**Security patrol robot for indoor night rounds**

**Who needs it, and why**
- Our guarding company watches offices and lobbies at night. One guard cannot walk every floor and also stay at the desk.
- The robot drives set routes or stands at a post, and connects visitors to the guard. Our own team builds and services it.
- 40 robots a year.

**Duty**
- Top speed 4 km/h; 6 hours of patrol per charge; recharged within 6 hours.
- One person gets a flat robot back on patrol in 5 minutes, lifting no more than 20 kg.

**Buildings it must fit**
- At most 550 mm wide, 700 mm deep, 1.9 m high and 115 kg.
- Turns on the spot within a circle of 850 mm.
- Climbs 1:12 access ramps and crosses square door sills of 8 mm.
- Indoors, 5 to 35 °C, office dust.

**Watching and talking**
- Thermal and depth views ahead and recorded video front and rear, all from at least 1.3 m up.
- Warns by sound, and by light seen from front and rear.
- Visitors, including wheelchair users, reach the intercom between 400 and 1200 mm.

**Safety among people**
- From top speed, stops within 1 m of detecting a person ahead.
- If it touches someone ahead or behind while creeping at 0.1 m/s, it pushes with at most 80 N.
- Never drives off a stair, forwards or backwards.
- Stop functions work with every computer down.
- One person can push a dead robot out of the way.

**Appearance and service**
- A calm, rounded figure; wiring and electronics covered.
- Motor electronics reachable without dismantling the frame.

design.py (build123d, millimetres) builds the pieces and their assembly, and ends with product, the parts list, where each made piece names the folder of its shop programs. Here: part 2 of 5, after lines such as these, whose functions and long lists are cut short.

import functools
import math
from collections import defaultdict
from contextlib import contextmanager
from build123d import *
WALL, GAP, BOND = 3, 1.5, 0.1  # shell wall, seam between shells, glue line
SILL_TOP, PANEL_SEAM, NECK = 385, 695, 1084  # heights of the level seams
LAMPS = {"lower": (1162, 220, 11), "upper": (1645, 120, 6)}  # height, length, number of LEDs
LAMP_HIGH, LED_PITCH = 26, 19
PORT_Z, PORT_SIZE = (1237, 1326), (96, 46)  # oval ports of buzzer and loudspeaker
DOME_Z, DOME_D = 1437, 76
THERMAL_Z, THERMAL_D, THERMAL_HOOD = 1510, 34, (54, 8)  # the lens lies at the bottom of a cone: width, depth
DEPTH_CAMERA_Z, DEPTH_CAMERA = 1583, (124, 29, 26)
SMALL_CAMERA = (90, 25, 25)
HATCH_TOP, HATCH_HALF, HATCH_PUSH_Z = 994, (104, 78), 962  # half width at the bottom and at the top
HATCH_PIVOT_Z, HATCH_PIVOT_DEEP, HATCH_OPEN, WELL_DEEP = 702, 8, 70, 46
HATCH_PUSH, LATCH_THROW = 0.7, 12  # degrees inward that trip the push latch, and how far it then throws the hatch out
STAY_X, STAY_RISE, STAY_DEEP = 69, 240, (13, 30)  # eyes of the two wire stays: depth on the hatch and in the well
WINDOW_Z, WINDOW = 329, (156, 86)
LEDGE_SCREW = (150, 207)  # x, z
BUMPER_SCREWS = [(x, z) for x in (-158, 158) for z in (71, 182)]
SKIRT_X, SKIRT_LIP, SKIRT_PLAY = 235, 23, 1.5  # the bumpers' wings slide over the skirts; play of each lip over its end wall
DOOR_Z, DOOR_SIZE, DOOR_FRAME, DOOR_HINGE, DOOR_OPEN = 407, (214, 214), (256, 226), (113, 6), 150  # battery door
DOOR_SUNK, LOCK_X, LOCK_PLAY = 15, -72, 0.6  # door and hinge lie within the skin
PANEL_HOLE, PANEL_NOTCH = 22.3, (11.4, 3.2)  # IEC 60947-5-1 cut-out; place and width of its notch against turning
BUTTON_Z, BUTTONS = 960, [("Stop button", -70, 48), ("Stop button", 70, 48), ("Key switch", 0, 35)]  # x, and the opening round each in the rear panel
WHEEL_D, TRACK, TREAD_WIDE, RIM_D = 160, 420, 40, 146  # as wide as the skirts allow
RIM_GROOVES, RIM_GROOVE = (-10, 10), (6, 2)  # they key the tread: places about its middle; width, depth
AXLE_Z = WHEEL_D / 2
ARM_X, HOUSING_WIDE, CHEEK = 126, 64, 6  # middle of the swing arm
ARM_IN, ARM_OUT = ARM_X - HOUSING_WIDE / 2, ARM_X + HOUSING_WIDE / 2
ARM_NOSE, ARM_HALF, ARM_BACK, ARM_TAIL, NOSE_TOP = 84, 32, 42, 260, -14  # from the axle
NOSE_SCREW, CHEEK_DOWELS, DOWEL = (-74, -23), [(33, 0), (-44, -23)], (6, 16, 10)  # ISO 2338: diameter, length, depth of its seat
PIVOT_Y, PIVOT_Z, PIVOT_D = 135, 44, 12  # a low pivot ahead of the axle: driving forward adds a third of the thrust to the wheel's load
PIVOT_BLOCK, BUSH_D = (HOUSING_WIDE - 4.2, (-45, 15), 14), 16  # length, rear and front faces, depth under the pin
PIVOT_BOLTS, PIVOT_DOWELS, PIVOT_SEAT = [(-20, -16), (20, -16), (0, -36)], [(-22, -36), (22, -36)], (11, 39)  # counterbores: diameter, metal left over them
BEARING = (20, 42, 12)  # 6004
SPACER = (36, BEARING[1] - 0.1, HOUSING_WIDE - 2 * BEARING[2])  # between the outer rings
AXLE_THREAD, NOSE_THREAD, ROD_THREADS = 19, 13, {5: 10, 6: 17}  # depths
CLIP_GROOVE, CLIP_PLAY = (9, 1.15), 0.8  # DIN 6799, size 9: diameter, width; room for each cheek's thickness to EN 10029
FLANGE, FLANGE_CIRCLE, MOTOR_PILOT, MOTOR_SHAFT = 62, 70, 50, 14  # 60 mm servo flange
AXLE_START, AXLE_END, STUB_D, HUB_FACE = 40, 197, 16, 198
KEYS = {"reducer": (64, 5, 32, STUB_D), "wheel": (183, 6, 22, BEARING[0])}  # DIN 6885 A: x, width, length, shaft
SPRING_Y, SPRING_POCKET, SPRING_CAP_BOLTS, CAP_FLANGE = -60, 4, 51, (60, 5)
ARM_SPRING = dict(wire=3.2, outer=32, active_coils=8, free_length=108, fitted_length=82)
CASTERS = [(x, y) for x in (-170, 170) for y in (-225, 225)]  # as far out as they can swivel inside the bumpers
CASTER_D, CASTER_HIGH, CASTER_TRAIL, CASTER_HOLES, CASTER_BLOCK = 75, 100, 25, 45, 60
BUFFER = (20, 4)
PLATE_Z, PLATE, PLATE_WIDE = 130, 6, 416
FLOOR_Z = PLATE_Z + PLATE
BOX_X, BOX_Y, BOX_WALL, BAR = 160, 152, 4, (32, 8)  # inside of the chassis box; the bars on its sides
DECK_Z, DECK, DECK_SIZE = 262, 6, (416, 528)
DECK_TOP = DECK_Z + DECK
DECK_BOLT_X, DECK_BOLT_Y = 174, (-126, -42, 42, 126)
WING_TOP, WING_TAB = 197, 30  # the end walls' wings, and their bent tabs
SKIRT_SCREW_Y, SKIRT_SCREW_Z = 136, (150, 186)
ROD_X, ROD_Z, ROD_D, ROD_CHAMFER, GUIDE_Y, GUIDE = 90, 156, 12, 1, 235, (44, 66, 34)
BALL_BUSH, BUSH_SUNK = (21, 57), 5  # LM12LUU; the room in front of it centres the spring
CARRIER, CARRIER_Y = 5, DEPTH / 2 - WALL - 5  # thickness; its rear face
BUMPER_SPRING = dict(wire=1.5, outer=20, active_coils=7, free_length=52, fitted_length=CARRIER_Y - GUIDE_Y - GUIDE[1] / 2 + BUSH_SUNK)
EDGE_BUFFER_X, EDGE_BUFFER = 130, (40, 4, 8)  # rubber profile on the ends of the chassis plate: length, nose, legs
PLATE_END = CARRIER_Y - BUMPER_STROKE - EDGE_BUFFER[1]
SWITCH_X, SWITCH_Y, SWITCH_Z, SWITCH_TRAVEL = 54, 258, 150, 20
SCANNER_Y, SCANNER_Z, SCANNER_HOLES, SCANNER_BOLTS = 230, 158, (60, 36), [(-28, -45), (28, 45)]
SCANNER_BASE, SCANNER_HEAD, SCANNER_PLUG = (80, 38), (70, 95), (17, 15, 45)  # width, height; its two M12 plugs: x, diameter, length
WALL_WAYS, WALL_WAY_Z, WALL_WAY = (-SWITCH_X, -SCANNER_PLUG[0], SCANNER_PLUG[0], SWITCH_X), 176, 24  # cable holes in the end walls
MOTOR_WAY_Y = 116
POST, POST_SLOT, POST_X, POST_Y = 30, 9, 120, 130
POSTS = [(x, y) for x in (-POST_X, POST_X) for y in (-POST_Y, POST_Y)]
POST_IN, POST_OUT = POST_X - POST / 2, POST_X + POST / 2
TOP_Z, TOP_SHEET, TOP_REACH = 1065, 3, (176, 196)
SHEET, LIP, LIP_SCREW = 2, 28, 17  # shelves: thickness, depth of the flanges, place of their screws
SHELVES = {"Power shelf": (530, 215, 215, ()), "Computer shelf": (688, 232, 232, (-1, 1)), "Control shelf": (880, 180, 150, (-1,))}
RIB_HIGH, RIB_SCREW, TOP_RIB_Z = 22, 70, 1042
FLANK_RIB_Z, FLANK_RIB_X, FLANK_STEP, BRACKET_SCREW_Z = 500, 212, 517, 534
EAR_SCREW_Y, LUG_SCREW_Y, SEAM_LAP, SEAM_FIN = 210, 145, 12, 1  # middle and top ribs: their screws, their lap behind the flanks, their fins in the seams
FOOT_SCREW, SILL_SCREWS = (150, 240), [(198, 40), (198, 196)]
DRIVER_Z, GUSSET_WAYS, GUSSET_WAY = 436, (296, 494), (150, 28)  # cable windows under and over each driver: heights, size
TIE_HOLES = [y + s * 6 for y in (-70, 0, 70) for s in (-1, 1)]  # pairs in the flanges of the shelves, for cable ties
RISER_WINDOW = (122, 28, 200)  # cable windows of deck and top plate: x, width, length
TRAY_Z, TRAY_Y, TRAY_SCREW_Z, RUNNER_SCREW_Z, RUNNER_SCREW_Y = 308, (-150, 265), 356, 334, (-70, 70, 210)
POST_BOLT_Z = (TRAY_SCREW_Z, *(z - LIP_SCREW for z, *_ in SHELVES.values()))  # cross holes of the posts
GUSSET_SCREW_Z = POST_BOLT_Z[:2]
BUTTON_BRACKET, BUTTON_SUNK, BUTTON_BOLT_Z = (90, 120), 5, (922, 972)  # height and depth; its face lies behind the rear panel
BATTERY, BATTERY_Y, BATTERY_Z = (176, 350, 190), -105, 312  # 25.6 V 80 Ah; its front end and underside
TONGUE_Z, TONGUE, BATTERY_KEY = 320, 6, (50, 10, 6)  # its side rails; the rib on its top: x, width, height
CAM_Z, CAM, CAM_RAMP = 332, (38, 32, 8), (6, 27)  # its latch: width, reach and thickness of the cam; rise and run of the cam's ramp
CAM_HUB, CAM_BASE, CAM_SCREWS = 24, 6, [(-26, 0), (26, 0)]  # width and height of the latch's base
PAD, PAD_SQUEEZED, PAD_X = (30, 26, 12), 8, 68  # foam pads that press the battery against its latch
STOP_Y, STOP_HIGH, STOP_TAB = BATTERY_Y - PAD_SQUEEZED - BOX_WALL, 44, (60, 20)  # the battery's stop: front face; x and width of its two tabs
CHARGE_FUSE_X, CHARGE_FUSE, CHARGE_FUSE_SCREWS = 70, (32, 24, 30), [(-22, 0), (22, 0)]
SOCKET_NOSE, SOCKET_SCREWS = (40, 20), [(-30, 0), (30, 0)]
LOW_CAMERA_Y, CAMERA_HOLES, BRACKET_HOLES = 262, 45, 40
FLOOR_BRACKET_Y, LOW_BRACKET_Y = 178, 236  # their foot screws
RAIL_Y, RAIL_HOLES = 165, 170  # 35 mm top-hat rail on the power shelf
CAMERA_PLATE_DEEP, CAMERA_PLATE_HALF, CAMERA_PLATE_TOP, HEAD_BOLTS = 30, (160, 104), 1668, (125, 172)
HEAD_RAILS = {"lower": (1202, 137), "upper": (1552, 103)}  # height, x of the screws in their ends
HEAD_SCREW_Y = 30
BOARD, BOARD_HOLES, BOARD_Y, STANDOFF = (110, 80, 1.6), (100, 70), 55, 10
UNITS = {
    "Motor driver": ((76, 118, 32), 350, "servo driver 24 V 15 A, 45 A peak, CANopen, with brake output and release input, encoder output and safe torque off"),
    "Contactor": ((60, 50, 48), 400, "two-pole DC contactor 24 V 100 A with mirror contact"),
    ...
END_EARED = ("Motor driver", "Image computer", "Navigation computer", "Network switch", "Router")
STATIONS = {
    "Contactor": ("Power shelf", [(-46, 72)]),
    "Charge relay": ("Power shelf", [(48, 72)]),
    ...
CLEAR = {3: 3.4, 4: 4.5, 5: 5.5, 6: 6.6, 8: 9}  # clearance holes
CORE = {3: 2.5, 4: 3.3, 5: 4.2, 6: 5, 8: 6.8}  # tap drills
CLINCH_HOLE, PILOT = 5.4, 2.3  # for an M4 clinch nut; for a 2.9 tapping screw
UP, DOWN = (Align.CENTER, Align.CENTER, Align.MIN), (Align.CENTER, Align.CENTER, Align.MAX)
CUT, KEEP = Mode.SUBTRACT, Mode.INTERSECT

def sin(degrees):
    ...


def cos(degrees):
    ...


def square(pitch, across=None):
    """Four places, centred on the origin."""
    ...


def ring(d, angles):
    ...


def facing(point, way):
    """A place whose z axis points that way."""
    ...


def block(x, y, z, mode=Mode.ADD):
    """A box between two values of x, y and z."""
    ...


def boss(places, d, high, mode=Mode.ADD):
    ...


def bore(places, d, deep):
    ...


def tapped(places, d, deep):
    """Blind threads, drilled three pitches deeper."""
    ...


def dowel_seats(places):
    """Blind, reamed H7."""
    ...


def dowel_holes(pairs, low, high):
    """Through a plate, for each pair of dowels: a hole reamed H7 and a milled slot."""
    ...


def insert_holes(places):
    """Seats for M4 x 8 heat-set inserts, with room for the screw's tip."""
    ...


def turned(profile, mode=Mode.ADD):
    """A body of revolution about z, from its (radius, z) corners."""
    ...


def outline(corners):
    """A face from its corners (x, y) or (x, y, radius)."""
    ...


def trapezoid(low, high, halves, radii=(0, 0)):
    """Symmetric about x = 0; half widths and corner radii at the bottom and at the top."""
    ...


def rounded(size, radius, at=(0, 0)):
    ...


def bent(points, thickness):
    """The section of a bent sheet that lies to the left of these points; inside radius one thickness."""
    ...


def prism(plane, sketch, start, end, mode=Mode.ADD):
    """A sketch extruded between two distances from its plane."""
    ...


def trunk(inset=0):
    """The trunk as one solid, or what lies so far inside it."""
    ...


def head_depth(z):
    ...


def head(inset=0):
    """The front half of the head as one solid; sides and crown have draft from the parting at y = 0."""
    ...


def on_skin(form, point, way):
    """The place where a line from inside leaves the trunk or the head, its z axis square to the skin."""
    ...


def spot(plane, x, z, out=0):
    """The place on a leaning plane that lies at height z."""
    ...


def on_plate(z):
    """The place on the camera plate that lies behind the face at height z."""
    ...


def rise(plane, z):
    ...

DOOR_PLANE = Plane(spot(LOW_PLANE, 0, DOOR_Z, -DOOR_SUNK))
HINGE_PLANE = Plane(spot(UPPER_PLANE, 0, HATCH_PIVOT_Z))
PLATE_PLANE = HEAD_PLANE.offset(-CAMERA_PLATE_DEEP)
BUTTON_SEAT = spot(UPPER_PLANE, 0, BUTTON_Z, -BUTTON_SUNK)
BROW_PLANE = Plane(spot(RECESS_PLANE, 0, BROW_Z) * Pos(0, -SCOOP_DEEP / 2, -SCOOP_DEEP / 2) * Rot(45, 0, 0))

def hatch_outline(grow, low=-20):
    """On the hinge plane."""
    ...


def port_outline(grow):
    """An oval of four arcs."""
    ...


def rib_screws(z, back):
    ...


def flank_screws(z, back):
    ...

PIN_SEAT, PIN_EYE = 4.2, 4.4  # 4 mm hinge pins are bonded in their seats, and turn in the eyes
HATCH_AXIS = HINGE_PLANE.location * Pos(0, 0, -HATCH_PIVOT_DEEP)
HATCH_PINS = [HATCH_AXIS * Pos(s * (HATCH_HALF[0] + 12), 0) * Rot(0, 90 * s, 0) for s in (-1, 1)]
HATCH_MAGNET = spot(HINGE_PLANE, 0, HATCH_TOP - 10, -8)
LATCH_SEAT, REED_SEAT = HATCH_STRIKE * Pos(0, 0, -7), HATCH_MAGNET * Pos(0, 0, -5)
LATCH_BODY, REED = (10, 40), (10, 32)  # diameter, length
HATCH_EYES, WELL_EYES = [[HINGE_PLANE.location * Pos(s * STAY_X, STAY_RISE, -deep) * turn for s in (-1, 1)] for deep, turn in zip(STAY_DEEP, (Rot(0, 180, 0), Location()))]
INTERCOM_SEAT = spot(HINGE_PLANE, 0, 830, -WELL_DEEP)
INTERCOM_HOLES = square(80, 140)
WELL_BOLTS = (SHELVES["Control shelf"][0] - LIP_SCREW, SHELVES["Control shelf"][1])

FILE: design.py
def make_intercom_well():
    plane, top = HINGE_PLANE, rise(HINGE_PLANE, HATCH_TOP)
    with BuildPart() as part:
        prism(plane, hatch_outline(12), -9, 0)
        prism(plane, hatch_outline(4), -WELL_DEEP - 3, 0)
        for pin in HATCH_PINS:
            boss([pin * Pos(0, 0, -11)], 13, 11)
        add(trunk(WALL + BOND), mode=KEEP)
        boss([at * Pos(0, 0, -22) for at in rib_screws(*WELL_BOLTS)], 16, 22)
        prism(plane, hatch_outline(1, 5), -WELL_DEEP, 5, CUT)
        prism(plane, hatch_outline(1) & rounded((300, 40), 0), -30, 5, CUT)
        block((-150, 150), (-300, -150), (600, PANEL_SEAM + 1), CUT)
        # A pillar holds the reed switch, and ends the push
        with BuildPart() as pillar:
            with Locations(plane):
                block((-10, 10), (top - 19, top + 2), (-WELL_DEEP, -8))
            with Locations(HATCH_AXIS * Rot(-HATCH_PUSH, 0, 0)):
                block((-20, 20), (0, top + 10), (0, 10), CUT)
        with Locations(LATCH_SEAT):
            Cylinder(8, WELL_DEEP - 15, align=DOWN)
        with Locations(plane):
            for s in (-1, 1):
                block((s * (STAY_X - 6), s * (STAY_X + 16)), (STAY_RISE - 6, STAY_RISE + 6), (-WELL_DEEP, -STAY_DEEP[1]))
        bore(WELL_EYES, PILOT, 10)
        # Stops for the tails
        for s in (-1, 1):
            with BuildPart() as stop:
                with Locations(plane):
                    block((s * (HATCH_HALF[0] - 16), s * (HATCH_HALF[0] + 2)), (11, 24), (-20, -5.6))
                with Locations(HATCH_AXIS * Rot(HATCH_OPEN, 0, 0)):
                    block((s * 70, s * (HATCH_HALF[0] + 3)), (-30, 3), (-40, 0), CUT)
        bore([HATCH_MAGNET], REED[0] + 0.2, WELL_DEEP)
        bore([LATCH_SEAT], LATCH_BODY[0] + 0.2, WELL_DEEP)
        boss([pin * Pos(0, 0, -13.7) for pin in HATCH_PINS], 6, 4)
        bore([pin * Pos(0, 0, 4) for pin in HATCH_PINS], PIN_SEAT, 20)
        bore([INTERCOM_SEAT * Pos(*at) for at in INTERCOM_HOLES], CLEAR[4], 3)
        bore([INTERCOM_SEAT * Pos(0, -40)], 36, 3)
        insert_holes(rib_screws(*WELL_BOLTS))
    return part.part


# ---------------------------------------------------------------- Battery door, drawn on its own plane
DOOR_AXIS = Pos(DOOR_HINGE[0], 0, DOOR_HINGE[1])
DOOR_PINS = [DOOR_AXIS * Pos(0, s * 100) * Rot(-90 * s, 0, 0) for s in (-1, 1)]
LOCK_SCREWS = [Pos(LOCK_X, s * 20, -6) * Rot(180, 0, 0) for s in (-1, 1)]
FRAME_DEEP = 17


def doorway(flare=0):
    """The battery's way, seen along y: 2 clear of its rails, 0.5 under it and 3 over it."""
    return trapezoid(BATTERY_Z - 0.5 - flare, BATTERY_Z + BATTERY[2] + 3 + flare, (BATTERY[0] / 2 + TONGUE + 2 + flare,) * 2, (3 + flare,) * 2)


def make_door_frame():
    """A sunk well for the door. Its flared doorway leads the battery in, and has one notch for the battery's rib."""
    plane, (key_x, key_wide, key_high) = DOOR_PLANE, BATTERY_KEY
    mouth, top = -plane.origin.Y, BATTERY_Z + BATTERY[2]
    with BuildPart() as part:
        prism(plane, rounded((DOOR_FRAME[0] + 14, DOOR_FRAME[1] + 12), 18) - rounded((400, 40), 0, (0, 8 - DOOR_FRAME[1] / 2)), 0, DOOR_SUNK + 2)
        add(trunk(WALL + BOND), mode=KEEP)
        with BuildPart() as collar:
            prism(plane, rounded((DOOR_FRAME[0] - 1, DOOR_FRAME[1] - 1), 11.5), -FRAME_DEEP, DOOR_SUNK + 2)
            add(trunk(WALL / 6), mode=KEEP)
        prism(plane, rounded((DOOR_FRAME[0] - 7, DOOR_FRAME[1] - 7), 8.5), 0, DOOR_SUNK + 2, CUT)
        loft([Plane.XZ.offset(mouth + y) * doorway(flare) for y, flare in ((-30, 0), (-11, 0), (6, 6))], ruled=True, mode=CUT)
        prism(Plane.XZ, rounded((key_wide + 8, 2 * key_high + 5), 2, (-key_x, top)), mouth - 30, mouth, CUT)
        for pin in DOOR_PINS:
            with Locations(plane.location * pin):
                Cylinder(5, 19, align=DOWN)
        for s in (-1, 1):
            with Locations(plane.location * DOOR_AXIS):
                block((-4, 5), (s * 81, s * 100), (-DOOR_HINGE[1], 0))
        with BuildPart() as stop:
            with Locations(plane.location * DOOR_AXIS):
                block((7, 13), (-80, 80), (-DOOR_HINGE[1], 5))
            with Locations(plane.location * DOOR_AXIS * Rot(0, DOOR_OPEN, 0)):
                block((-30, 0), (-81, 81), (-20, 1), CUT)
        bore([plane.location * pin * Pos(0, 0, 20) for pin in DOOR_PINS], PIN_SEAT, 39)
    return part.part


def make_battery_door():
    """It opens until its spine lies on the stop of the frame."""
    x = DOOR_HINGE[0]
    with BuildPart() as part:
        prism(Plane.XY, rounded(DOOR_SIZE, 10), 0, 4)
        fillet(part.faces().sort_by(Axis.Z)[-1].edges(), 1.5)
        block((x - 22, x), (-80.5, 80.5), (0.3, 7))
        for y in (-50, 38):
            block((-92, 92), (y - 3, y + 3), (-14, 0))
        block((85, 92), (-80, 80), (-14, 0))
        with Locations(DOOR_AXIS):
            Cylinder(4.8, 161, rotation=(90, 0, 0))
        boss([at * Pos(0, 0, -6) for at in LOCK_SCREWS], 9, 6)
        bore([(LOCK_X, 0, 4)], 19.6, 4)
        bore(LOCK_SCREWS, PILOT, 8.5)
        bore(DOOR_PINS, PIN_EYE, 42)
    return part.part


# ---------------------------------------------------------------- Head fittings, on the camera plate
FACE_FRONT = CAMERA_PLATE_DEEP - WALL  # from the camera plate to the outside of the face
LAMP_BOARD = 1.6
PORT_HOLES, DOME_HOLES, THERMAL_HOLES, DEPTH_HOLES = square(84, 44), ring(70, (90, 210, 330)), square(34), 95


def lamp_holes(name):
    return [(s * (LAMPS[name][1] / 2 + 5), 0) for s in (-1, 1)]


def lamp_plug(name):
    return LAMPS[name][1] / 2 + 17, 0


def lamp_housing(name):
    """A reflector frame that clamps the lamp board to the plate and carries the lens."""
    long, high = LAMPS[name][1], FACE_FRONT - 4 - LAMP_BOARD
    with BuildPart() as part:
        extrude(rounded((long, LAMP_HIGH), 5), high)
        boss(lamp_holes(name), 8, 13)
        block((-long / 2 - 5, long / 2 + 5), (-2, 2), (0, 13))
        extrude(rounded((long - 5, LAMP_HIGH - 5), 2.5), high, mode=CUT)
        boss(lamp_holes(name), PILOT, 11, CUT)
    return part.part


def lamp_lens(name):
    with BuildPart() as part:
        extrude(rounded((LAMPS[name][1], LAMP_HIGH), 5), 4)
    return part.part


def lamp_board_size(name):
    return LAMPS[name][1] + 46, LAMP_HIGH + 4


def lamp_board(name):
    with BuildPart() as part:
        extrude(rounded(lamp_board_size(name), 2), LAMP_BOARD)
        boss(lamp_holes(name), 3.2, LAMP_BOARD, CUT)
    return part.part


def make_lower_lamp_housing():
    return lamp_housing("lower")


def make_upper_lamp_housing():
    return lamp_housing("upper")


def make_lower_lamp_lens():
    return lamp_lens("lower")


def make_upper_lamp_lens():
    return lamp_lens("upper")


def make_lower_lamp_board():
    return lamp_board("lower")


def make_upper_lamp_board():
    return lamp_board("upper")


def make_sound_port():
    """An oval horn with a rounded rim and a sunk, pierced grille."""
    with BuildPart() as part:
        extrude(port_outline(0), FACE_FRONT + 2)
        extrude(port_outline(-5), FACE_FRONT - 6, mode=CUT)
        prism(Plane.XY, port_outline(-5), FACE_FRONT - 4, FACE_FRONT + 2, CUT)
        fillet(part.faces().sort_by(Axis.Z)[-1].edges(), 2)
        prism(Plane.XY, rounded((96, 56), 6) - port_outline(-2), 0, 3)
        boss(PORT_HOLES, 8, 11)
        boss(PORT_HOLES, PILOT, 9.5, CUT)
        bore([(8 * i + 4 * (j % 2), 8 * j, FACE_FRONT - 4) for j in (-1, 0, 1) for i in range(-4 + abs(j), 5 - 2 * abs(j))], 3.5, 2)
    return part.part


def make_thermal_hood():
    """A cone round the thermal camera's lens, bonded on its barrel."""
    (wide, deep), r, top = THERMAL_HOOD, THERMAL_D / 2 + 0.15, FACE_FRONT + 1.5
    with BuildPart() as part:
        turned([(r + 0.5, 0), (r + 2.5, 0), (r + 2.5, top - 2 * deep), (wide / 2, top - deep), (wide / 2, top, 1), (wide / 2 - 2.5, top, 1), (r, top - deep), (r, 0.5)])
    return part.part


def rail_screws(name):
    """In the two ends of a head rail, square to the camera plates."""
    z, x = HEAD_RAILS[name]
    return [spot(PLATE_PLANE, x, z, -TOP_SHEET), Rot(0, 0, 180) * spot(PLATE_PLANE, -x, z, -TOP_SHEET)]


def rail_inserts(name):
    at = on_skin(head, (0, -HEAD_SCREW_Y, HEAD_RAILS[name][0]), (1, 0, 0)) * Pos(0, 0, -WALL - BOND - 0.05)
    (x, y, z), (u, v, w) = at.position, Plane(at).z_dir
    return [at, facing((x, -y, z), (u, -v, w))]


def antenna_seat():
    z, x = HEAD_RAILS["upper"]
    return Pos(x + 2, 0, z + 12)


def head_rail(name):
    """Ties the camera plates together on the right, and takes the screws of both head shells."""
    z, x = HEAD_RAILS[name]
    with BuildPart() as part:
        block((x - 13, 250), (-250, 0), (z - 12, z + 12))
        add(head(WALL + BOND), mode=KEEP)
        split(bisect_by=PLATE_PLANE.offset(-TOP_SHEET), keep=Keep.BOTTOM)
        block((x - 13, x + 22), (CAMERA_PLATE_DEEP + 28 - head_depth(z), 0), (z - 12, z + 8), CUT)
        mirror(about=Plane.XZ)
        insert_holes(rail_screws(name) + rail_inserts(name))
        if name == "upper":
            bore([antenna_seat()], 12.5, 4)
    return part.part


def make_lower_head_rail():
    return head_rail("lower")


def make_upper_head_rail():
    return head_rail("upper")


def make_camera_plate():
    """Leans with the face; front and rear plates are alike."""
    plane = PLATE_PLANE
    heel, top = plane.from_local_coords((0, rise(plane, TOP_Z))), plane.from_local_coords((0, rise(plane, CAMERA_PLATE_TOP)))
    low, wide, narrow = rise(plane, TOP_Z + 30), *CAMERA_PLATE_HALF
    with BuildPart() as part:
        prism(Plane.YZ, bent([(top.Y, top.Z), (heel.Y, TOP_Z), (12 - HEAD_BOLTS[1], TOP_Z)], TOP_SHEET), -wide, wide)
        edge = [(wide, low - 60), (wide, low), (narrow, rise(plane, CAMERA_PLATE_TOP), 10)]
        prism(plane, outline(edge + [(-x, *rest) for x, *rest in edge[::-1]]), -60, 1, KEEP)

        def pierce(z, places, d):
            bore([on_plate(z) * Pos(*at) for at in places], d, TOP_SHEET)

        for name, (z, *_) in LAMPS.items():
            pierce(z, lamp_holes(name), CLEAR[3])
            pierce(z, [lamp_plug(name)], 12)
        for z in PORT_Z:
            pierce(z, PORT_HOLES, CLEAR[3])
            prism(Plane(on_plate(z)), port_outline(-5), -TOP_SHEET, 0, CUT)
        pierce(DOME_Z, DOME_HOLES, CLEAR[3])
        pierce(DOME_Z, [(0, 0)], 24)
        pierce(THERMAL_Z, THERMAL_HOLES, CLEAR[3])
        pierce(THERMAL_Z, [(0, 0)], THERMAL_D + 1)
        pierce(DEPTH_CAMERA_Z, [(s * DEPTH_HOLES / 2, 0) for s in (-1, 1)], CLEAR[4])
        pierce(DEPTH_CAMERA_Z, [(0, 0)], 18)
        for z, x in HEAD_RAILS.values():
            bore([spot(plane, s * x, z) for s in (-1, 1)], CLEAR[4], TOP_SHEET)
        bore([(s * HEAD_BOLTS[0], -HEAD_BOLTS[1], TOP_Z + TOP_SHEET) for s in (-1, 1)], CLINCH_HOLE, TOP_SHEET)
    return part.part


# ================================================================ Chassis: laser cut and MIG welded
def ears(unit):
    """The two fixing holes of a bought unit, about its middle."""
    x, y, _ = UNITS[unit][0]
    u, v = (x / 2 - 14, y / 2 + 7) if unit in END_EARED else (x / 2 + 7, y / 2 - 12)
    return [(-u, -v), (u, v)]


def unit_screws(carrier):
    return [(x + u, y + v) for unit, (on, places) in STATIONS.items() if on == carrier for x, y in places for u, v in ears(unit)]


def both_ends(places):
    """These places at the front, and again half a turn round."""
    return [*places, *[(-x, -y) for x, y in places]]


def both_sides(places):
    return [(s * x, y) for s in (-1, 1) for x, y in places]


GUIDE_HOLES = [(-16, -22), (16, 22)]
SWITCH_HOLES = [(0, 16), (0, 28)]
CAP_HOLES = ring(SPRING_CAP_BOLTS, (40, 140, 270))  # a straight socket passes the deck bar
PLATE_DOWELS = [[(s * (ARM_X + u), PIVOT_Y + v) for u, v in PIVOT_DOWELS] for s in (-1, 1)]


def make_chassis_plate():
    """Its front and rear edges carry the buffers of the bumpers."""
    x, notch, top = PLATE_WIDE / 2, TRACK / 2 - TREAD_WIDE / 2 - 3, Pos(0, 0, PLATE)
    quarter = [(notch, 80, 6), (x, 80, 6), (x, PLATE_END, 40)]
    side = [(a, -b, r) for a, b, r in quarter[::-1]] + quarter
    with BuildPart() as part:
        extrude(outline(side + [(-a, -b, r) for a, b, r in side]), PLATE)
        with Locations(top):
            bore(both_sides([(ARM_X, SPRING_Y)]), ARM_SPRING["outer"] + 4, PLATE)
            bore(both_sides([(ARM_X + u, SPRING_Y + v) for u, v in CAP_HOLES]), 5, PLATE)
            bore(both_sides([(ARM_X + u, PIVOT_Y + v) for u, v in PIVOT_BOLTS]), 6, PLATE)
            bore([(x + u, y + v) for x, y in CASTERS for u, v in square(CASTER_HOLES)], 6, PLATE)
            bore(both_ends([(s * ROD_X + u, v - GUIDE_Y) for s in (-1, 1) for u, v in GUIDE_HOLES]), 5, PLATE)
            bore(both_ends([(s * SWITCH_X + u, v - SWITCH_Y) for s in (-1, 1) for u, v in SWITCH_HOLES]), 4, PLATE)
            bore(both_ends([(u, v - SCANNER_Y) for u, v in SCANNER_BOLTS]), 4, PLATE)
            bore([(0, MOTOR_WAY_Y)], 56, PLATE)
        dowel_holes(PLATE_DOWELS, 0, PLATE)
    return part.part


def make_end_wall():
    """The back of the scanner slot; the bent tabs of its wings carry the skirts. y is up from the chassis plate."""
    wing, neck, high, shoulder, tab = SKIRT_X - SHEET, BOX_X + BAR[0] - 8, DECK_Z - FLOOR_Z, WING_TOP - FLOOR_Z, BOX_WALL - WING_TAB
    side = [(neck + 10, 0), (neck + 10, shoulder), (neck, shoulder, 3), (neck, high)]
    with BuildPart() as part:
        extrude(outline(side + [(-x, *rest) for x, *rest in side[::-1]]), BOX_WALL)
        prism(Plane.XZ, bent([(wing, tab), (wing, BOX_WALL), (-wing, BOX_WALL), (-wing, tab)], BOX_WALL), -shoulder, 0)
        bore([facing((s * wing, z - FLOOR_Z, SKIRT_SCREW_Y - BOX_Y), (s, 0, 0)) for s in (-1, 1) for z in SKIRT_SCREW_Z], 4, BOX_WALL)
        with Locations((0, -FLOOR_Z, BOX_WALL)):
            bore(both_sides([LEDGE_SCREW]), 4, BOX_WALL)
            bore([(x, WALL_WAY_Z) for x in WALL_WAYS], WALL_WAY, BOX_WALL)
    return part.part


def make_side_wall():
    """The leads from the skirt come in through its window."""
    high = DECK_Z - BAR[1] - FLOOR_Z
    with BuildPart() as part:
        extrude(trapezoid(0, high, (BOX_Y, BOX_Y)), BOX_WALL)
        extrude(rounded((240, 80), 15, (0, high / 2 + 6)), BOX_WALL, mode=CUT)
    return part.part


def make_deck_bar():
    with BuildPart() as part:
        Box(BAR[0], 2 * BOX_Y, BAR[1], align=UP)
        bore([(6, y, BAR[1]) for y in DECK_BOLT_Y], 8, BAR[1])
    return part.part


def riser_windows(thickness):
    x, *size = RISER_WINDOW
    for s in (-1, 1):
        prism(Plane.XY, rounded(size, 10, (s * x, 0)), -thickness, 0, CUT)


def make_deck():
    """Closes the chassis and carries the tower; z = 0 is its top."""
    with BuildPart() as part:
        prism(Plane.XY, rounded(DECK_SIZE, 30), -DECK, 0)
        riser_windows(DECK)
        bore(POSTS + both_sides([(DECK_BOLT_X, y) for y in DECK_BOLT_Y]), CLEAR[8], DECK)
        bore(both_ends(both_sides([(x, -y) for x, y in (FOOT_SCREW, *SILL_SCREWS)])), 4, DECK)
        bore(unit_screws("Deck") + both_sides([(BRACKET_HOLES / 2, -LOW_BRACKET_Y)]), 4, DECK)
    return part.part


def make_caster_block():
    with BuildPart() as part:
        Box(CASTER_BLOCK, CASTER_BLOCK, PLATE_Z - CASTER_HIGH, align=DOWN)
        bore(square(CASTER_HOLES), CLEAR[6], PLATE_Z - CASTER_HIGH)
    return part.part


def make_scanner_bracket():
    """A hat that stands on the chassis plate."""
    foot, top, half = SCANNER_BOLTS[1][1] + 7, SCANNER_Z - TOP_SHEET, SCANNER_BASE[0] / 2
    with BuildPart() as part:
        prism(Plane.YZ, bent([(-foot, FLOOR_Z), (-31, FLOOR_Z), (-31, top), (31, top), (31, FLOOR_Z), (foot, FLOOR_Z)], TOP_SHEET), -half, half)
        bore([(x, y, SCANNER_Z) for x, y in square(*SCANNER_HOLES)], CLEAR[4], TOP_SHEET)
        bore([(x, y, FLOOR_Z + TOP_SHEET) for x, y in SCANNER_BOLTS], CLEAR[4], TOP_SHEET)
    return part.part


def make_bumper_carrier():
    """Lies behind the bumper; y is the height above the floor."""
    (left, low), (right, high) = BUMPER_SCREWS[0], BUMPER_SCREWS[-1]
    side = [(right - 40, PLATE_Z - 4, 12), (right - 12, low - 9, 6), (right + 12, low - 9, 6), (right + 12, high + 8, 6)]
    with BuildPart() as part:
        extrude(outline(side + [(-x, *rest) for x, *rest in side[::-1]]), CARRIER)
        with Locations((0, 0, CARRIER)):
            bore(BUMPER_SCREWS, 5, CARRIER)
            with Locations((-ROD_X, ROD_Z), (ROD_X, ROD_Z)):
                CounterSinkHole(CLEAR[5] / 2, 5.6, counter_sink_angle=90)
    return part.part


ROD_LONG, BUSH_SEAT, ROD_WAY = CARRIER_Y - GUIDE_Y + GUIDE[1] / 2, BUSH_SUNK + BALL_BUSH[1], ROD_D + 1
ROD_ENDS = dict(zip(ROD_THREADS, (Rot(180, 0, 0), Pos(0, 0, ROD_LONG))))


def make_guide_rod():
    """Hardened shaft 12 h6 with a lead-in. It runs in a ball bush, so that a touch at the bumper's corner doesn't jam it."""
    with BuildPart() as part:
        Cylinder(ROD_D / 2, ROD_LONG, align=UP)
        chamfer(part.edges().filter_by(GeomType.CIRCLE).sort_by(Axis.Z)[-1], ROD_CHAMFER)
        for d, end in ROD_ENDS.items():
            tapped([end], d, ROD_THREADS[d])
    return part.part


def guide_mouth():
    return facing((0, -GUIDE[1] / 2, ROD_Z - FLOOR_Z), (0, -1, 0))


def make_guide_block():
    """A 21 H7 seat for the ball bush; its screws are tightened last, with the rods in."""
    with BuildPart() as part:
        Box(*GUIDE, align=UP)
        bore([guide_mouth()], BALL_BUSH[0], BUSH_SEAT)
        bore([guide_mouth()], ROD_WAY, GUIDE[1])
        seat_chamfer([guide_mouth()], BALL_BUSH[0])
        bore([(x, y, GUIDE[2]) for x, y in GUIDE_HOLES], CLEAR[5], GUIDE[2])
    return part.part

def coil(sizes):
    with BuildPart() as part:
        Cylinder(sizes["outer"] / 2, sizes["fitted_length"], align=UP)
        Cylinder(sizes["outer"] / 2 - sizes["wire"], sizes["fitted_length"], align=UP, mode=CUT)
    return part.part


def make_bumper_spring():
    """1.2 N/mm, 15 N as fitted and 34 N at the buffers."""
    return coil(BUMPER_SPRING)


# ================================================================ Swing arms and wheels
FLANGE_HOLES = ring(FLANGE_CIRCLE, (45, 135, 225, 315))
SPRING_SEAT = AXLE_Z + NOSE_TOP - SPRING_POCKET
CAP_DEEP = SPRING_SEAT + ARM_SPRING["fitted_length"] - FLOOR_Z


def make_arm_spring():
    """5.6 N/mm, 145 N as fitted."""
    return coil(ARM_SPRING)


def cap_profile():
    """Outside and inside; the cup narrows at its floor to centre the spring."""
    (flange, thick), top, seat = CAP_FLANGE, CAP_DEEP + 4, ARM_SPRING["outer"] / 2 + 0.5
    return ([(flange / 2, 0), (flange / 2, thick), (19, thick), (19, top - 1), (18, top)],
            [(6, top), (6, CAP_DEEP), (seat, CAP_DEEP), (seat, CAP_DEEP - 4), (17, CAP_DEEP - 5.5), (17, 0.5), (17.5, 0)])


def make_spring_cap():
    """Its three bolts are threaded to the head. They are through the plate before the cap meets the free spring, so they draw it down and let it up."""
    with BuildPart() as part:
        turned(sum(cap_profile(), []))
        bore([(x, y, CAP_FLANGE[1]) for x, y in CAP_HOLES], CLEAR[5], CAP_FLANGE[1])
    return part.part


def cheek(tail):
    """x runs from the axle to the pivot; two dowels place it on the housing. tail: its corners beyond the pivot."""
    drop = PIVOT_Z - AXLE_Z
    low = drop - PIVOT_BLOCK[2]
    corners = [(-ARM_HALF - 2, ARM_HALF, 6), (-ARM_HALF - 8, NOSE_TOP, 6), (-ARM_NOSE, NOSE_TOP, 6), (-ARM_NOSE, -ARM_HALF, 6), (ARM_BACK, -ARM_HALF, 20), (PIVOT_Y - 20, low, 20), (PIVOT_Y + 15, low, 14)]
    with BuildPart() as part:
        prism(Plane.XY, outline(corners + tail), -CHEEK, 0)
        bore([(0, 0)], 36.5, CHEEK)
        bore(FLANGE_HOLES, CLEAR[5], CHEEK)
        bore([NOSE_SCREW], CLEAR[6], CHEEK)
        dowel_holes([CHEEK_DOWELS], -CHEEK, 0)
        bore([(PIVOT_Y, drop)], PIVOT_D, CHEEK)
    return part.part


def make_arm_cheek():
    """The inner one: it carries the reducer, and its tail meets a buffer when the wheel hangs."""
    return cheek([(PIVOT_Y + 35, 0, 20), (ARM_TAIL, ARM_HALF - 14, 6), (ARM_TAIL, ARM_HALF, 3)])


def make_outer_cheek():
    """It ends short of the swivelling castor."""
    return cheek([(PIVOT_Y + 15, NOSE_TOP, 14), (ARM_BACK + 4, ARM_HALF, 20)])


def housing_faces():
    return [Rot(0, 90 * s, 0) * Pos(0, 0, HOUSING_WIDE / 2) for s in (-1, 1)]


def seat_chamfer(places, d):
    with Locations(*places):
        Cone(d / 2 - 0.5, d / 2 + 0.5, 1, align=DOWN, mode=CUT)


def on_housing(places):
    """On both side faces, from y and z."""
    return [facing((s * HOUSING_WIDE / 2, y, z), (s, 0, 0)) for s in (-1, 1) for y, z in places]


def make_bearing_housing():
    """One 42 H7 bore on the x axis for two 6004; the cheeks hold their outer rings against the spacer. The spring stands on its low nose."""
    with BuildPart() as part:
        block((-HOUSING_WIDE / 2, HOUSING_WIDE / 2), (-ARM_NOSE, ARM_BACK), (-ARM_HALF, ARM_HALF))
        block((-HOUSING_WIDE / 2, HOUSING_WIDE / 2), (-ARM_NOSE, -ARM_HALF), (NOSE_TOP, ARM_HALF), CUT)
        faces = housing_faces()
        bore(faces[:1], BEARING[1], HOUSING_WIDE)
        seat_chamfer(faces, BEARING[1])
        bore([faces[0] * Pos(*at) for at in FLANGE_HOLES], CLEAR[5], HOUSING_WIDE)
        tapped(on_housing([NOSE_SCREW]), 6, NOSE_THREAD)
        dowel_seats(on_housing(CHEEK_DOWELS))
        bore([(0, SPRING_Y, NOSE_TOP)], ARM_SPRING["outer"] + 2, SPRING_POCKET)
    return part.part


def make_bearing_spacer():
    inside, outside, long = SPACER
    with BuildPart() as part:
        turned([(inside / 2, 0), (outside / 2 - 0.5, 0), (outside / 2, 0.5), (outside / 2, long - 0.5), (outside / 2 - 0.5, long), (inside / 2, long)])
    return part.part


def make_pivot_block():
    """Two dowels square it under the chassis plate, and it is screwed from below; two flanged bushes are pressed into its 16 H7 bore."""
    (long, span, below), top, (seat, grip) = PIVOT_BLOCK, PLATE_Z - PIVOT_Z, PIVOT_SEAT
    with BuildPart() as part:
        block((-long / 2, long / 2), span, (-below, top))
        ends = [Rot(0, 90 * s, 0) * Pos(0, 0, long / 2) for s in (-1, 1)]
        bore(ends[:1], BUSH_D, long)
        seat_chamfer(ends, BUSH_D)
        bore([(x, y, top) for x, y in PIVOT_BOLTS], CLEAR[6], grip)
        bore([(x, y, top - grip) for x, y in PIVOT_BOLTS], seat, top + below)
        dowel_seats([(x, y, top) for x, y in PIVOT_DOWELS])
    return part.part


def clip_groove(r, z):
    return [(r, z), (CLIP_GROOVE[0] / 2, z), (CLIP_GROOVE[0] / 2, z + CLIP_GROOVE[1]), (r, z + CLIP_GROOVE[1])]


def pivot_pin_end():
    r, groove = PIVOT_D / 2 - 0.02, HOUSING_WIDE / 2 + CHEEK + CLIP_PLAY
    return [*clip_groove(r, groove), (r, groove + 3.5), (r - 0.5, groove + 4), (0, groove + 4)]


def make_pivot_pin():
    """Runs in the bushes with 0.04 of play; a DIN 6799 clip at each end."""
    end = pivot_pin_end()
    with BuildPart() as part:
        turned([(a, -b) for a, b in end[::-1]] + end)
    return part.part


def axle_profile():
    """Radius and distance from the robot's middle: reducer stub, two k5 seats with a collar between, hub seat."""
    stub, seat, hub, width = STUB_D / 2 - 0.01, BEARING[0] / 2 + 0.005, BEARING[0] / 2 - 0.01, BEARING[2]
    return [(stub - 1, AXLE_START), (stub, AXLE_START + 1), (stub, ARM_IN - 1), (seat - 0.5, ARM_IN - 1), (seat, ARM_IN - 0.5), (seat, ARM_IN + width), (12.5, ARM_IN + width), (12.5, ARM_OUT - width),
            (seat, ARM_OUT - width), (seat, ARM_OUT - 0.5), (hub, ARM_OUT - 0.5), (hub, AXLE_END - 1), (hub - 1, AXLE_END)]


def key_seat(name):
    """The floor of a keyway in the axle: half the key's height and 0.5 more is sunk."""
    x, width, _, shaft = KEYS[name]
    return Plane((0, shaft / 2 - width / 2 - 0.5, x), x_dir=(0, 0, 1), z_dir=(0, 1, 0))


def key_outline(name):
    _, width, long, _ = KEYS[name]
    with BuildSketch() as sketch:
        SlotOverall(long, width)
    return sketch.sketch


def make_axle():
    with BuildPart() as part:
        turned([(0, AXLE_START), *axle_profile(), (0, AXLE_END)])
        for name in KEYS:
            prism(key_seat(name), key_outline(name), 0, 6, CUT)
        tapped([(0, 0, AXLE_END)], 8, AXLE_THREAD)
    return part.part


HUB_HOLES, HUB_HOLE = ring(88, range(0, 360, 60)), 25
HUB_KEYWAY = BEARING[0] / 2 + 2.8  # DIN 6885, from the axis
HUB_NOSE = 25  # the keyway runs out through it


def hub_profile():
    """Nose, dish and bore: radius and distance from the robot's middle."""
    inner, outer, rim, r = TRACK / 2 - TREAD_WIDE / 2, TRACK / 2 + TREAD_WIDE / 2, RIM_D / 2, BEARING[0] / 2
    return ([(HUB_NOSE / 2, ARM_OUT), (HUB_NOSE / 2, ARM_OUT + 2), (17, ARM_OUT + 4), (17, inner - 8), (25, inner)], [(rim, outer), (rim - 8, outer), (rim - 10, HUB_FACE)],
            [(r + 0.5, HUB_FACE), (r, HUB_FACE - 0.5), (r, ARM_OUT + 0.5), (r + 0.5, ARM_OUT)])


def rim_grooves():
    (wide, deep), r = RIM_GROOVE, RIM_D / 2
    return [(r - less, TRACK / 2 + z + s * wide / 2) for z in RIM_GROOVES for s, less in ((-1, 0), (-1, deep), (1, deep), (1, 0))]


def make_wheel_hub():
    """Its nose clamps the outer bearing's inner ring. The rim is grooved, knurled and primed for the tread."""
    nose, dish, hole = hub_profile()
    inner = nose[-1][1]
    with BuildPart() as part:
        turned([*nose, (RIM_D / 2, inner), *rim_grooves(), *dish, *hole])
        block((-3, 3), (0, HUB_KEYWAY), (ARM_OUT, HUB_FACE), CUT)
        bore([(x, y, HUB_FACE) for x, y in HUB_HOLES], HUB_HOLE, HUB_FACE - inner)
    return part.part


def make_tread():
    """Polyurethane, moulded on the hub and into its grooves."""
    inner, outer = TRACK / 2 - TREAD_WIDE / 2, TRACK / 2 + TREAD_WIDE / 2
    with BuildPart() as part:
        turned([(RIM_D / 2, inner), (WHEEL_D / 2 - 0.4, inner, 4), (WHEEL_D / 2, TRACK / 2), (WHEEL_D / 2 - 0.4, outer, 4), (RIM_D / 2, outer), *rim_grooves()[::-1]])
    return part.part


def make_end_washer():
    with BuildPart() as part:
        Cylinder(16, 4, align=UP)
        Hole(CLEAR[8] / 2)
    return part.part


# ================================================================ Tower
def post_section():
    """30 x 30 aluminium profile with four 8 mm T-slots."""
    h = POST / 2
    side = [(h - 1.5, -h), (h, 1.5 - h), (h, -4.1), (h - 2.2, -4.1), (h - 2.2, -8.2), (h - 4.7, -8.2), (h - POST_SLOT, -3.9), (h - POST_SLOT, 3.9), (h - 4.7, 8.2), (h - 2.2, 8.2), (h - 2.2, 4.1), (h, 4.1)]
    return [(round(x * cos(a) - y * sin(a), 3), round(x * sin(a) + y * cos(a), 3)) for a in (0, 90, 180, 270) for x, y in side]


POST_LONG, POST_THREAD = TOP_Z - TOP_SHEET - DECK_TOP, 24
POST_HOLES = [facing((POST / 2 - POST_SLOT, 0, z - DECK_TOP), (1, 0, 0)) for z in POST_BOLT_Z + BUTTON_BOLT_Z]


def make_post():
    """Its cross holes set the heights of tray, shelves and button bracket."""
    with BuildPart() as part:
        extrude(outline(post_section()), POST_LONG)
        Hole(CORE[8] / 2)
        bore([Pos(0, 0, POST_LONG), Rot(180, 0, 0)], 8, POST_THREAD)
        bore(POST_HOLES, CLEAR[4], POST)
    return part.part


def post_nuts(z, y=POST_Y):
    """Inside the two flanges of a shelf or the tray."""
    return [facing((x, v, z), (-x, 0, 0)) for x, v in square(2 * (POST_IN - SHEET), 2 * y)]


def flange_nuts(name):
    return post_nuts(-LIP_SCREW) + post_nuts(-LIP_SCREW, EAR_SCREW_Y) * (name == "Computer shelf")


def post_bolts(z):
    """From outside through the two right posts; the heads bear on the gusset, or on the floor of the slot."""
    return [facing((POST_OUT + (SHEET if z in GUSSET_SCREW_Z else -POST_SLOT), s * POST_Y, z), (1, 0, 0)) for s in (-1, 1)]


def shelf(name):
    """A channel between the posts; z = 0 is its top."""
    _, front, rear, carries = SHELVES[name]
    bend = 2 * SHEET
    with BuildPart() as part:
        span = [reach - (bend + 2) * (end in carries) for end, reach in ((-1, front), (1, rear))]
        prism(Plane.XZ, bent([(POST_IN, -LIP), (POST_IN, 0), (-POST_IN, 0), (-POST_IN, -LIP)], SHEET), -span[1], span[0])
        for end in carries:
            reach = end * (front if end < 0 else rear)
            prism(Plane.YZ, bent([(reach, -LIP), (reach, 0), (0, 0)][::end], SHEET), 9 - POST_IN, POST_IN - 9)
        bore(flange_nuts(name), CLINCH_HOLE, SHEET)
        bore([facing((s * POST_IN, y, -LIP_SCREW), (s, 0, 0)) for s in (-1, 1) for y in TIE_HOLES], CLEAR[5], SHEET)
        bore(shelf_nuts(name), CLINCH_HOLE, SHEET)
        if name == "Control shelf":
            bore(board_screws(), 4.2, SHEET)
            bore([facing((s * RIB_SCREW, -front, -LIP_SCREW), (0, -1, 0)) for s in (-1, 1)], CLEAR[5], SHEET)
    return part.part


def shelf_nuts(name):
    extra = both_sides([(BRACKET_HOLES / 2, -FLOOR_BRACKET_Y), (RAIL_HOLES / 2, RAIL_Y)]) if name == "Power shelf" else []
    return unit_screws(name) + extra


def board_screws():
    return [(x, y + BOARD_Y) for x, y in square(*BOARD_HOLES)]


def make_power_shelf():
    return shelf("Power shelf")


def make_computer_shelf():
    return shelf("Computer shelf")


def make_control_shelf():
    return shelf("Control shelf")


BUTTON_NUTS = [facing((s * (POST_IN - TOP_SHEET), -POST_Y, z), (-s, 0, 0)) for s in (-1, 1) for z in BUTTON_BOLT_Z]


def make_button_bracket():
    """A channel on the rear posts. It takes a blow on a stop button, and its face is their yellow ground; z = 0 is that face."""
    (high, deep), (notch, wide) = BUTTON_BRACKET, PANEL_NOTCH
    with BuildPart() as part:
        prism(Plane.XZ, bent([(POST_IN, -deep), (POST_IN, 0), (-POST_IN, 0), (-POST_IN, -deep)], TOP_SHEET), -high / 2, high / 2)
        for _, x, _ in BUTTONS:
            bore([(x, 0)], PANEL_HOLE, TOP_SHEET)
            prism(Plane.XY, rounded((wide, 2 * wide), 0.8, (x, notch - wide / 2)), -TOP_SHEET, 0, CUT)
        bore([BUTTON_SEAT.inverse() * at for at in BUTTON_NUTS], CLINCH_HOLE, TOP_SHEET)
    return part.part


def flank_nuts(z, back, sheet):
    return [at * Pos(0, 0, sheet) for at in flank_screws(z, back)]


def make_top_plate():
    """Caps the posts, carries the head, and holds the tops of flanks and panels; z = 0 is its top."""
    (x, y), bend, deep, screw = TOP_REACH, 2 * TOP_SHEET, TOP_Z - TOP_RIB_Z + 12, TOP_RIB_Z - TOP_Z
    with BuildPart() as part:
        prism(Plane.XY, rounded((2 * (x - bend - 3), 2 * (y - bend - 3)), 36), -TOP_SHEET, 0)
        prism(Plane.XZ, bent([(x, -deep), (x, 0), (-x, 0), (-x, -deep)], TOP_SHEET), -100, 100)
        riser_windows(TOP_SHEET)
        bore(POSTS, CLEAR[8], TOP_SHEET)
        bore(both_ends(both_sides([HEAD_BOLTS])), CLEAR[4], TOP_SHEET)
        bore(square(2 * RIB_SCREW, 2 * LUG_SCREW_Y), CLEAR[5], TOP_SHEET)
        bore(unit_screws("Top plate"), CLINCH_HOLE, TOP_SHEET)
        bore([Rot(0, 0, a) * at for a in (0, 180) for at in flank_nuts(screw, x, TOP_SHEET)], CLINCH_HOLE, TOP_SHEET)
    return part.part


GUSSET_FACE, GUSSET_TOP = POST_OUT + SHEET, BRACKET_SCREW_Z + 11
DRIVER_SEAT = Pos(GUSSET_FACE, 0, DRIVER_Z) * Rot(0, 90, 0)
DRIVER_SCREWS = [DRIVER_SEAT * Pos(*at) for at in ears("Motor driver")]
BRACKET_SCREWS = [facing((GUSSET_FACE, s * 95, BRACKET_SCREW_Z), (1, 0, 0)) for s in (-1, 1)]


def make_flank_bracket():
    with BuildPart() as part:
        prism(Plane.XZ, bent([(GUSSET_FACE, GUSSET_TOP), (GUSSET_FACE, FLANK_STEP), (FLANK_RIB_X - SHEET, FLANK_STEP), (FLANK_RIB_X - SHEET, FLANK_RIB_Z - 11)], SHEET), -110, 110)
        boss(BRACKET_SCREWS, CLEAR[4], SHEET, CUT)
        bore(flank_nuts(FLANK_RIB_Z, FLANK_RIB_X, SHEET), CLINCH_HOLE, SHEET)
    return part.part


def make_gusset():
    """Braces two posts against the deck, under the deck's own bolts. It carries and cools a driver, which lies open when the flank is off."""
    with BuildPart() as part:
        prism(Plane.XZ, bent([(POST_OUT, GUSSET_TOP), (POST_OUT, DECK_TOP), (DECK_BOLT_X + 12, DECK_TOP)], SHEET), -POST_Y - 15, POST_Y + 15)
        for z in GUSSET_WAYS:
            prism(Plane.YZ, rounded(GUSSET_WAY, 10, (0, z)), POST_OUT, GUSSET_FACE, CUT)
        bore([at for z in GUSSET_SCREW_Z for at in post_bolts(z)], CLEAR[4], SHEET)
        bore(DRIVER_SCREWS + BRACKET_SCREWS, CLINCH_HOLE, SHEET)
        bore([(DECK_BOLT_X, y, DECK_TOP + SHEET) for y in DECK_BOLT_Y], CLEAR[8], SHEET)
    return part.part


def runner_screws(side):
    return [facing((side * POST_IN, y, RUNNER_SCREW_Z), (side, 0, 0)) for y in RUNNER_SCREW_Y]


STOP_SEAT = Pos(0, STOP_Y, TRAY_Z + STOP_HIGH / 2) * Plane.XZ.location
CAM_SEAT = Pos(0, BATTERY_Y + BATTERY[1], CAM_Z) * Rot(-90, 0, 0)
CAM_FACE = CAM_BASE + 0.1 + CAM[2]  # from the battery to the side of the cam that bears


def make_battery_tray():
    """Two slots place the battery's stop. The latch's cam turns down into a third, and bears on its rear edge."""
    low, high = TRAY_Z - SHEET, TRAY_SCREW_Z + 12
    with BuildPart() as part:
        prism(Plane.XZ, bent([(-POST_IN, high), (-POST_IN, low), (POST_IN, low), (POST_IN, high)], SHEET), -TRAY_Y[1], -TRAY_Y[0])
        bore(post_nuts(TRAY_SCREW_Z), CLINCH_HOLE, SHEET)
        bore(runner_screws(-1) + runner_screws(1), CLEAR[3], SHEET)
        for y in (0, 150):
            prism(Plane.XY, rounded((130, 100), 15, (0, y)), low, TRAY_Z, CUT)
        for s in (-1, 1):
            prism(Plane.XY, rounded((STOP_TAB[1] + 0.6, BOX_WALL + 0.3), 0.3, (s * STOP_TAB[0], STOP_Y + BOX_WALL / 2)), low, TRAY_Z, CUT)
        edge = CAM_SEAT.position.Y + CAM_FACE
        prism(Plane.XY, trapezoid(edge - CAM[2] - 3, edge, (CAM_HUB, CAM_HUB), (1, 1)), low, TRAY_Z, CUT)
    return part.part


def make_battery_stop():
    """Tabbed and welded across the tray. The latch squeezes its two pads by 4 +-1.5, about 80 N; braking asks for 40."""
    x, y = POST_IN - SHEET - 0.2, STOP_HIGH / 2
    with BuildPart() as part:
        prism(Plane.XY, trapezoid(-y, y, (x, x), (4, 2)), -BOX_WALL, 0)
        for s in (-1, 1):
            prism(Plane.XY, rounded((STOP_TAB[1], 2 * SHEET), 0.5, (s * STOP_TAB[0], -y)), -BOX_WALL, 0)
        prism(Plane.XY, rounded((SOCKET_NOSE[0] + 2, SOCKET_NOSE[1] + 2), 3), -BOX_WALL, 0, CUT)
        bore(SOCKET_SCREWS + [(CHARGE_FUSE_X + u, v) for u, v in CHARGE_FUSE_SCREWS], 4, BOX_WALL)
    return part.part


def make_battery_runner():
    """The battery slides on its ledge, with 0.5 beside its rail. The mouth is flared and ramped; a lip holds the rail down over the last 90 only, so it can't wedge."""
    x, back, (front, rear) = BATTERY[0] / 2 + TONGUE + 0.5, POST_IN - SHEET, (BATTERY_Y + 2, TRAY_Y[1])
    top, lip = RUNNER_SCREW_Z + 7, TONGUE_Z + TONGUE / 2 + 0.5
    with BuildPart() as part:
        prism(Plane.XZ, outline([(x - 22, TRAY_Z), (back - 3, TRAY_Z), (back, TRAY_Z + 3), (back, top), (x, top), (x, BATTERY_Z), (x - 22, BATTERY_Z)]), -rear, -front)
        prism(Plane.YZ, outline([(front, lip), (front + 70, lip), (front + 90, lip + 4), (front + 90, lip + 6), (front, lip + 6)]), x - TONGUE + 0.5, x)
        prism(Plane.XY, outline([(x, rear - 35), (x + 6, rear), (x, rear)]), BATTERY_Z, top, CUT)
        prism(Plane.YZ, outline([(rear - 20, BATTERY_Z), (rear, BATTERY_Z - 2.5), (rear, BATTERY_Z)]), x - 22, x, CUT)
        bore(runner_screws(1), PILOT, 12)
    return part.part


def make_mirrored_battery_runner():
    runner = make_battery_runner()
    with BuildPart() as part:
        mirror(runner, about=Plane.YZ)
    return part.part


FLOOR_CAMERA_SEAT = BROW_PLANE.location * Pos(0, 0, -WALL - 2 - SMALL_CAMERA[2])
LOW_CAMERA_SEAT = Plane((0, -LOW_CAMERA_Y, WINDOW_Z), x_dir=(1, 0, 0), z_dir=(0, -1, 0)).location


def camera_bracket(seat, path, foot_y, foot_z):
    with BuildPart() as part:
        prism(Plane.YZ, bent(path, SHEET), -32, 32)
        bore([seat * Pos(s * CAMERA_HOLES / 2, 0) for s in (-1, 1)], CLEAR[3], SHEET)
        bore([seat], 14, SHEET)
        bore([(s * BRACKET_HOLES / 2, -foot_y, foot_z + SHEET) for s in (-1, 1)], CLEAR[4], SHEET)
    return part.part


def make_low_camera_bracket():
    return camera_bracket(LOW_CAMERA_SEAT, [(-LOW_CAMERA_Y, WINDOW_Z + 14), (-LOW_CAMERA_Y, DECK_TOP), (10 - LOW_BRACKET_Y, DECK_TOP)], LOW_BRACKET_Y, DECK_TOP)


def make_floor_camera_bracket():
    """Holds the camera behind the brow, looking down through the scoop."""
    tip, knee = [(FLOOR_CAMERA_SEAT * Pos(0, v)).position for v in (14, -26)]
    top = SHELVES["Power shelf"][0]
    return camera_bracket(FLOOR_CAMERA_SEAT, [(tip.Y, tip.Z), (knee.Y, knee.Z), (knee.Y, top), (10 - FLOOR_BRACKET_Y, top)], FLOOR_BRACKET_Y, top)


def make_interface_board():
    """Switches lamps and buzzer, feeds the fans, and reads the sonars."""
    with BuildPart() as part:
        extrude(rounded(BOARD[:2], 3), BOARD[2])
        boss(square(*BOARD_HOLES), 3.2, BOARD[2], CUT)
    return part.part


# ================================================================ Standard parts
def hex_socket(top, across, deep):
    with BuildSketch() as sketch:
        RegularPolygon(across / 2, 6, major_radius=False)
    prism(Plane.XY, sketch.sketch, top - deep, top, CUT)


def shank(d, long):
    return [(0, -long), (d / 2 - 0.12 * d, -long), (d / 2, 0.12 * d - long)]


def cap_screw(d, long):
    r = {4: 3.5, 5: 4.25, 6: 5, 8: 6.5}[d]
    with BuildPart() as part:
        turned([*shank(d, long), (d / 2, 0), (r, 0), (r, 0.9 * d), (0.9 * r, d), (0, d)])
        hex_socket(d, {4: 3, 5: 4, 6: 5, 8: 6}[d], 0.55 * d)
    return part.part


def button_screw(d, long):
    r, high = {3: 2.85, 4: 3.8, 5: 4.75, 6: 5.25}[d], 0.55 * d
    with BuildPart() as part:
        turned([*shank(d, long), (d / 2, 0), (r, 0), (r, 0.15 * high), (0.8 * r, 0.65 * high, d / 2), (0.45 * r, high), (0, high)])
        hex_socket(high, {3: 2, 4: 2.5, 5: 3, 6: 4}[d], 0.6 * high)
    return part.part


def hex_screw(d, long, across, high):
    with BuildPart() as part:
        with BuildSketch():
            RegularPolygon(across / 2, 6, major_radius=False)
        extrude(amount=high)
        turned([*shank(d, long), (d / 2, 0), (0, 0)])
    return part.part


def sunk_screw(d, long):
    with BuildPart() as part:
        turned([*shank(d, long), (d / 2, -0.62 * d), (1.12 * d, 0), (0, 0)])
        hex_socket(0, 0.6 * d, 0.4 * d)
    return part.part


def tapping_screw(d, long):
    with BuildPart() as part:
        turned([(0, -long), (0.1 * d, -long), (d / 2, 0.8 * d - long), (d / 2, 0), (0.95 * d, 0), (0.95 * d, 0.48 * d), (0.62 * d, 0.83 * d), (0, 0.83 * d)])
        for size in ((d, 0.7), (0.7, d)):
            prism(Plane.XY, rounded(size, 0), 0.4 * d, d, CUT)
    return part.part


def sleeve(inside, *steps):
    """A ring with this bore; its outside as (diameter, from z, to z)."""
    with BuildPart() as part:
        for d, low, high in steps:
            boss([(0, 0, low)], d, high - low)
        if inside:
            Hole(inside / 2)
    return part.part


def e_clip():
    with BuildPart() as part:
        Cylinder(9.25, 1.1, align=UP)
        Hole(4.5)
        prism(Plane.XY, outline([(0, -3.9), (3, -3.9), (10, -4.6), (10, 4.6), (3, 3.9), (0, 3.9)]), 0, 1.1, CUT)
    return part.part


def key(name):
    with BuildPart() as part:
        extrude(key_outline(name), KEYS[name][1])
    return part.part


def buffer():
    with BuildPart() as part:
        Cone(0.42 * BUFFER[0], BUFFER[0] / 2, BUFFER[1], align=DOWN)
    return part.part


def edge_buffer():
    """Its legs grip the chassis plate, whose edge lies at y = 0."""
    long, nose, legs = EDGE_BUFFER
    with BuildPart() as part:
        prism(Plane.YZ, rounded((nose + legs, PLATE + 4), 3, ((legs - nose) / 2, 0)), -long / 2, long / 2)
        block((-long / 2, long / 2), (0, legs), (-PLATE / 2, PLATE / 2), CUT)
    return part.part


def battery_pad():
    """At its free thickness."""
    with BuildPart() as part:
        Box(*PAD, align=DOWN)
    return part.part


def thin_nut(d, across, high):
    with BuildPart() as part:
        with BuildSketch():
            RegularPolygon(across / 2, 6, major_radius=False)
        extrude(amount=high)
        Hole(d / 2)
    return part.part


def dowel():
    d, long, _ = DOWEL
    with BuildPart() as part:
        Cylinder(d / 2, long, align=UP)
        chamfer(part.edges().filter_by(GeomType.CIRCLE), d / 10)
    return part.part


def edge_strip(window, high):
    """Lines a cable window; z = 0 is the top of the plate."""
    wide, long = window
    with BuildPart() as part:
        prism(Plane.XY, rounded((wide, long), 10) - rounded((wide - 3, long - 3), 8.5), -high, 0)
    return part.part


def grommet(hole, wall):
    return sleeve(hole - 5, (hole + 3, -wall - 1.5, -wall), (hole, -wall, 0), (hole + 5, 0, 1.5))


# ================================================================ Bought units, but for what looks through the shells
def plug(x, y, z, way="+z"):
    return facing((x, y, z), {"+x": (1, 0, 0), "-x": (-1, 0, 0), "+y": (0, 1, 0), "+z": (0, 0, 1), "-z": (0, 0, -1)}[way])


def top_plugs(unit, **places):
    return {name: plug(x, y, UNITS[unit][0][2]) for name, (x, y) in places.items()}


def side_plugs(unit, side, *names):
    x, y, z = UNITS[unit][0]
    pitch = min((y - 20) / max(len(names) - 1, 1), 36)
    return {name: plug(side * x / 2, pitch * (k - (len(names) - 1) / 2), max(z / 2, 20), "+x" if side > 0 else "-x") for k, name in enumerate(names)}


PLUG, RJ45 = 8, (14, 14, 20)  # how far a socket stands out; the room of an Ethernet plug with its latch and boot
RAIL_UNITS = {"Safety controller": ((90, 90, 80), -46), "Fuse block": ((72, 80, 60), 38)}  # size, x on the rail
SOCKETS = {
    "Motor driver": top_plugs("Motor driver", **{name: (0, 13 * k - 52) for k, name in enumerate(("motor", "brake", "encoder", "link", "release", "can", "speed", "stop", "power"))}),
    "Contactor": top_plugs("Contactor", supply=(18, 12), right=(18, -12), left=(-18, -12), coil=(-18, 12)),
    "Charge relay": top_plugs("Charge relay", inlet=(10, 12), battery=(10, -2), coil=(-10, 12), minus=(-10, -2)),
    "Charge fuse": {name: plug(x, CHARGE_FUSE[1] / 2, z, "+y") for name, x, z in (("battery", -7, 22), ("relay", 9, 12))},
    "Brake release": top_plugs("Brake release", supply=(26, 12), key=(-26, 12), left=(-44, 12), right=(44, 12)),
    "Inertial sensor": top_plugs("Inertial sensor", usb=(0, 0)),
    "Slope sensor": top_plugs("Slope sensor", lead=(0, 0)),
    "Converter 19 V": top_plugs("Converter 19 V", supply=(-10, 0), image=(60, 0)),
    "Converter 12 V": top_plugs("Converter 12 V", supply=(10, 0), navigation=(60, -18), switch=(60, -6), router=(60, 6), board=(60, 18)),
    "Image computer": side_plugs("Image computer", 1, "power") | side_plugs("Image computer", -1, "depth", "lan", "thermal"),
    "Navigation computer": side_plugs("Navigation computer", 1, "battery", "power") | side_plugs("Navigation computer", -1, "low", "floor", "imu", "can", "lan", "serial", "status"),
    "Network switch": side_plugs("Network switch", 1, "power") | side_plugs("Network switch", -1, "front dome", "rear dome", "intercom", "front scanner", "navigation", "image", "rear scanner", "router"),
    "Router": side_plugs("Router", 1, "right", "power") | side_plugs("Router", -1, "left", "lan"),
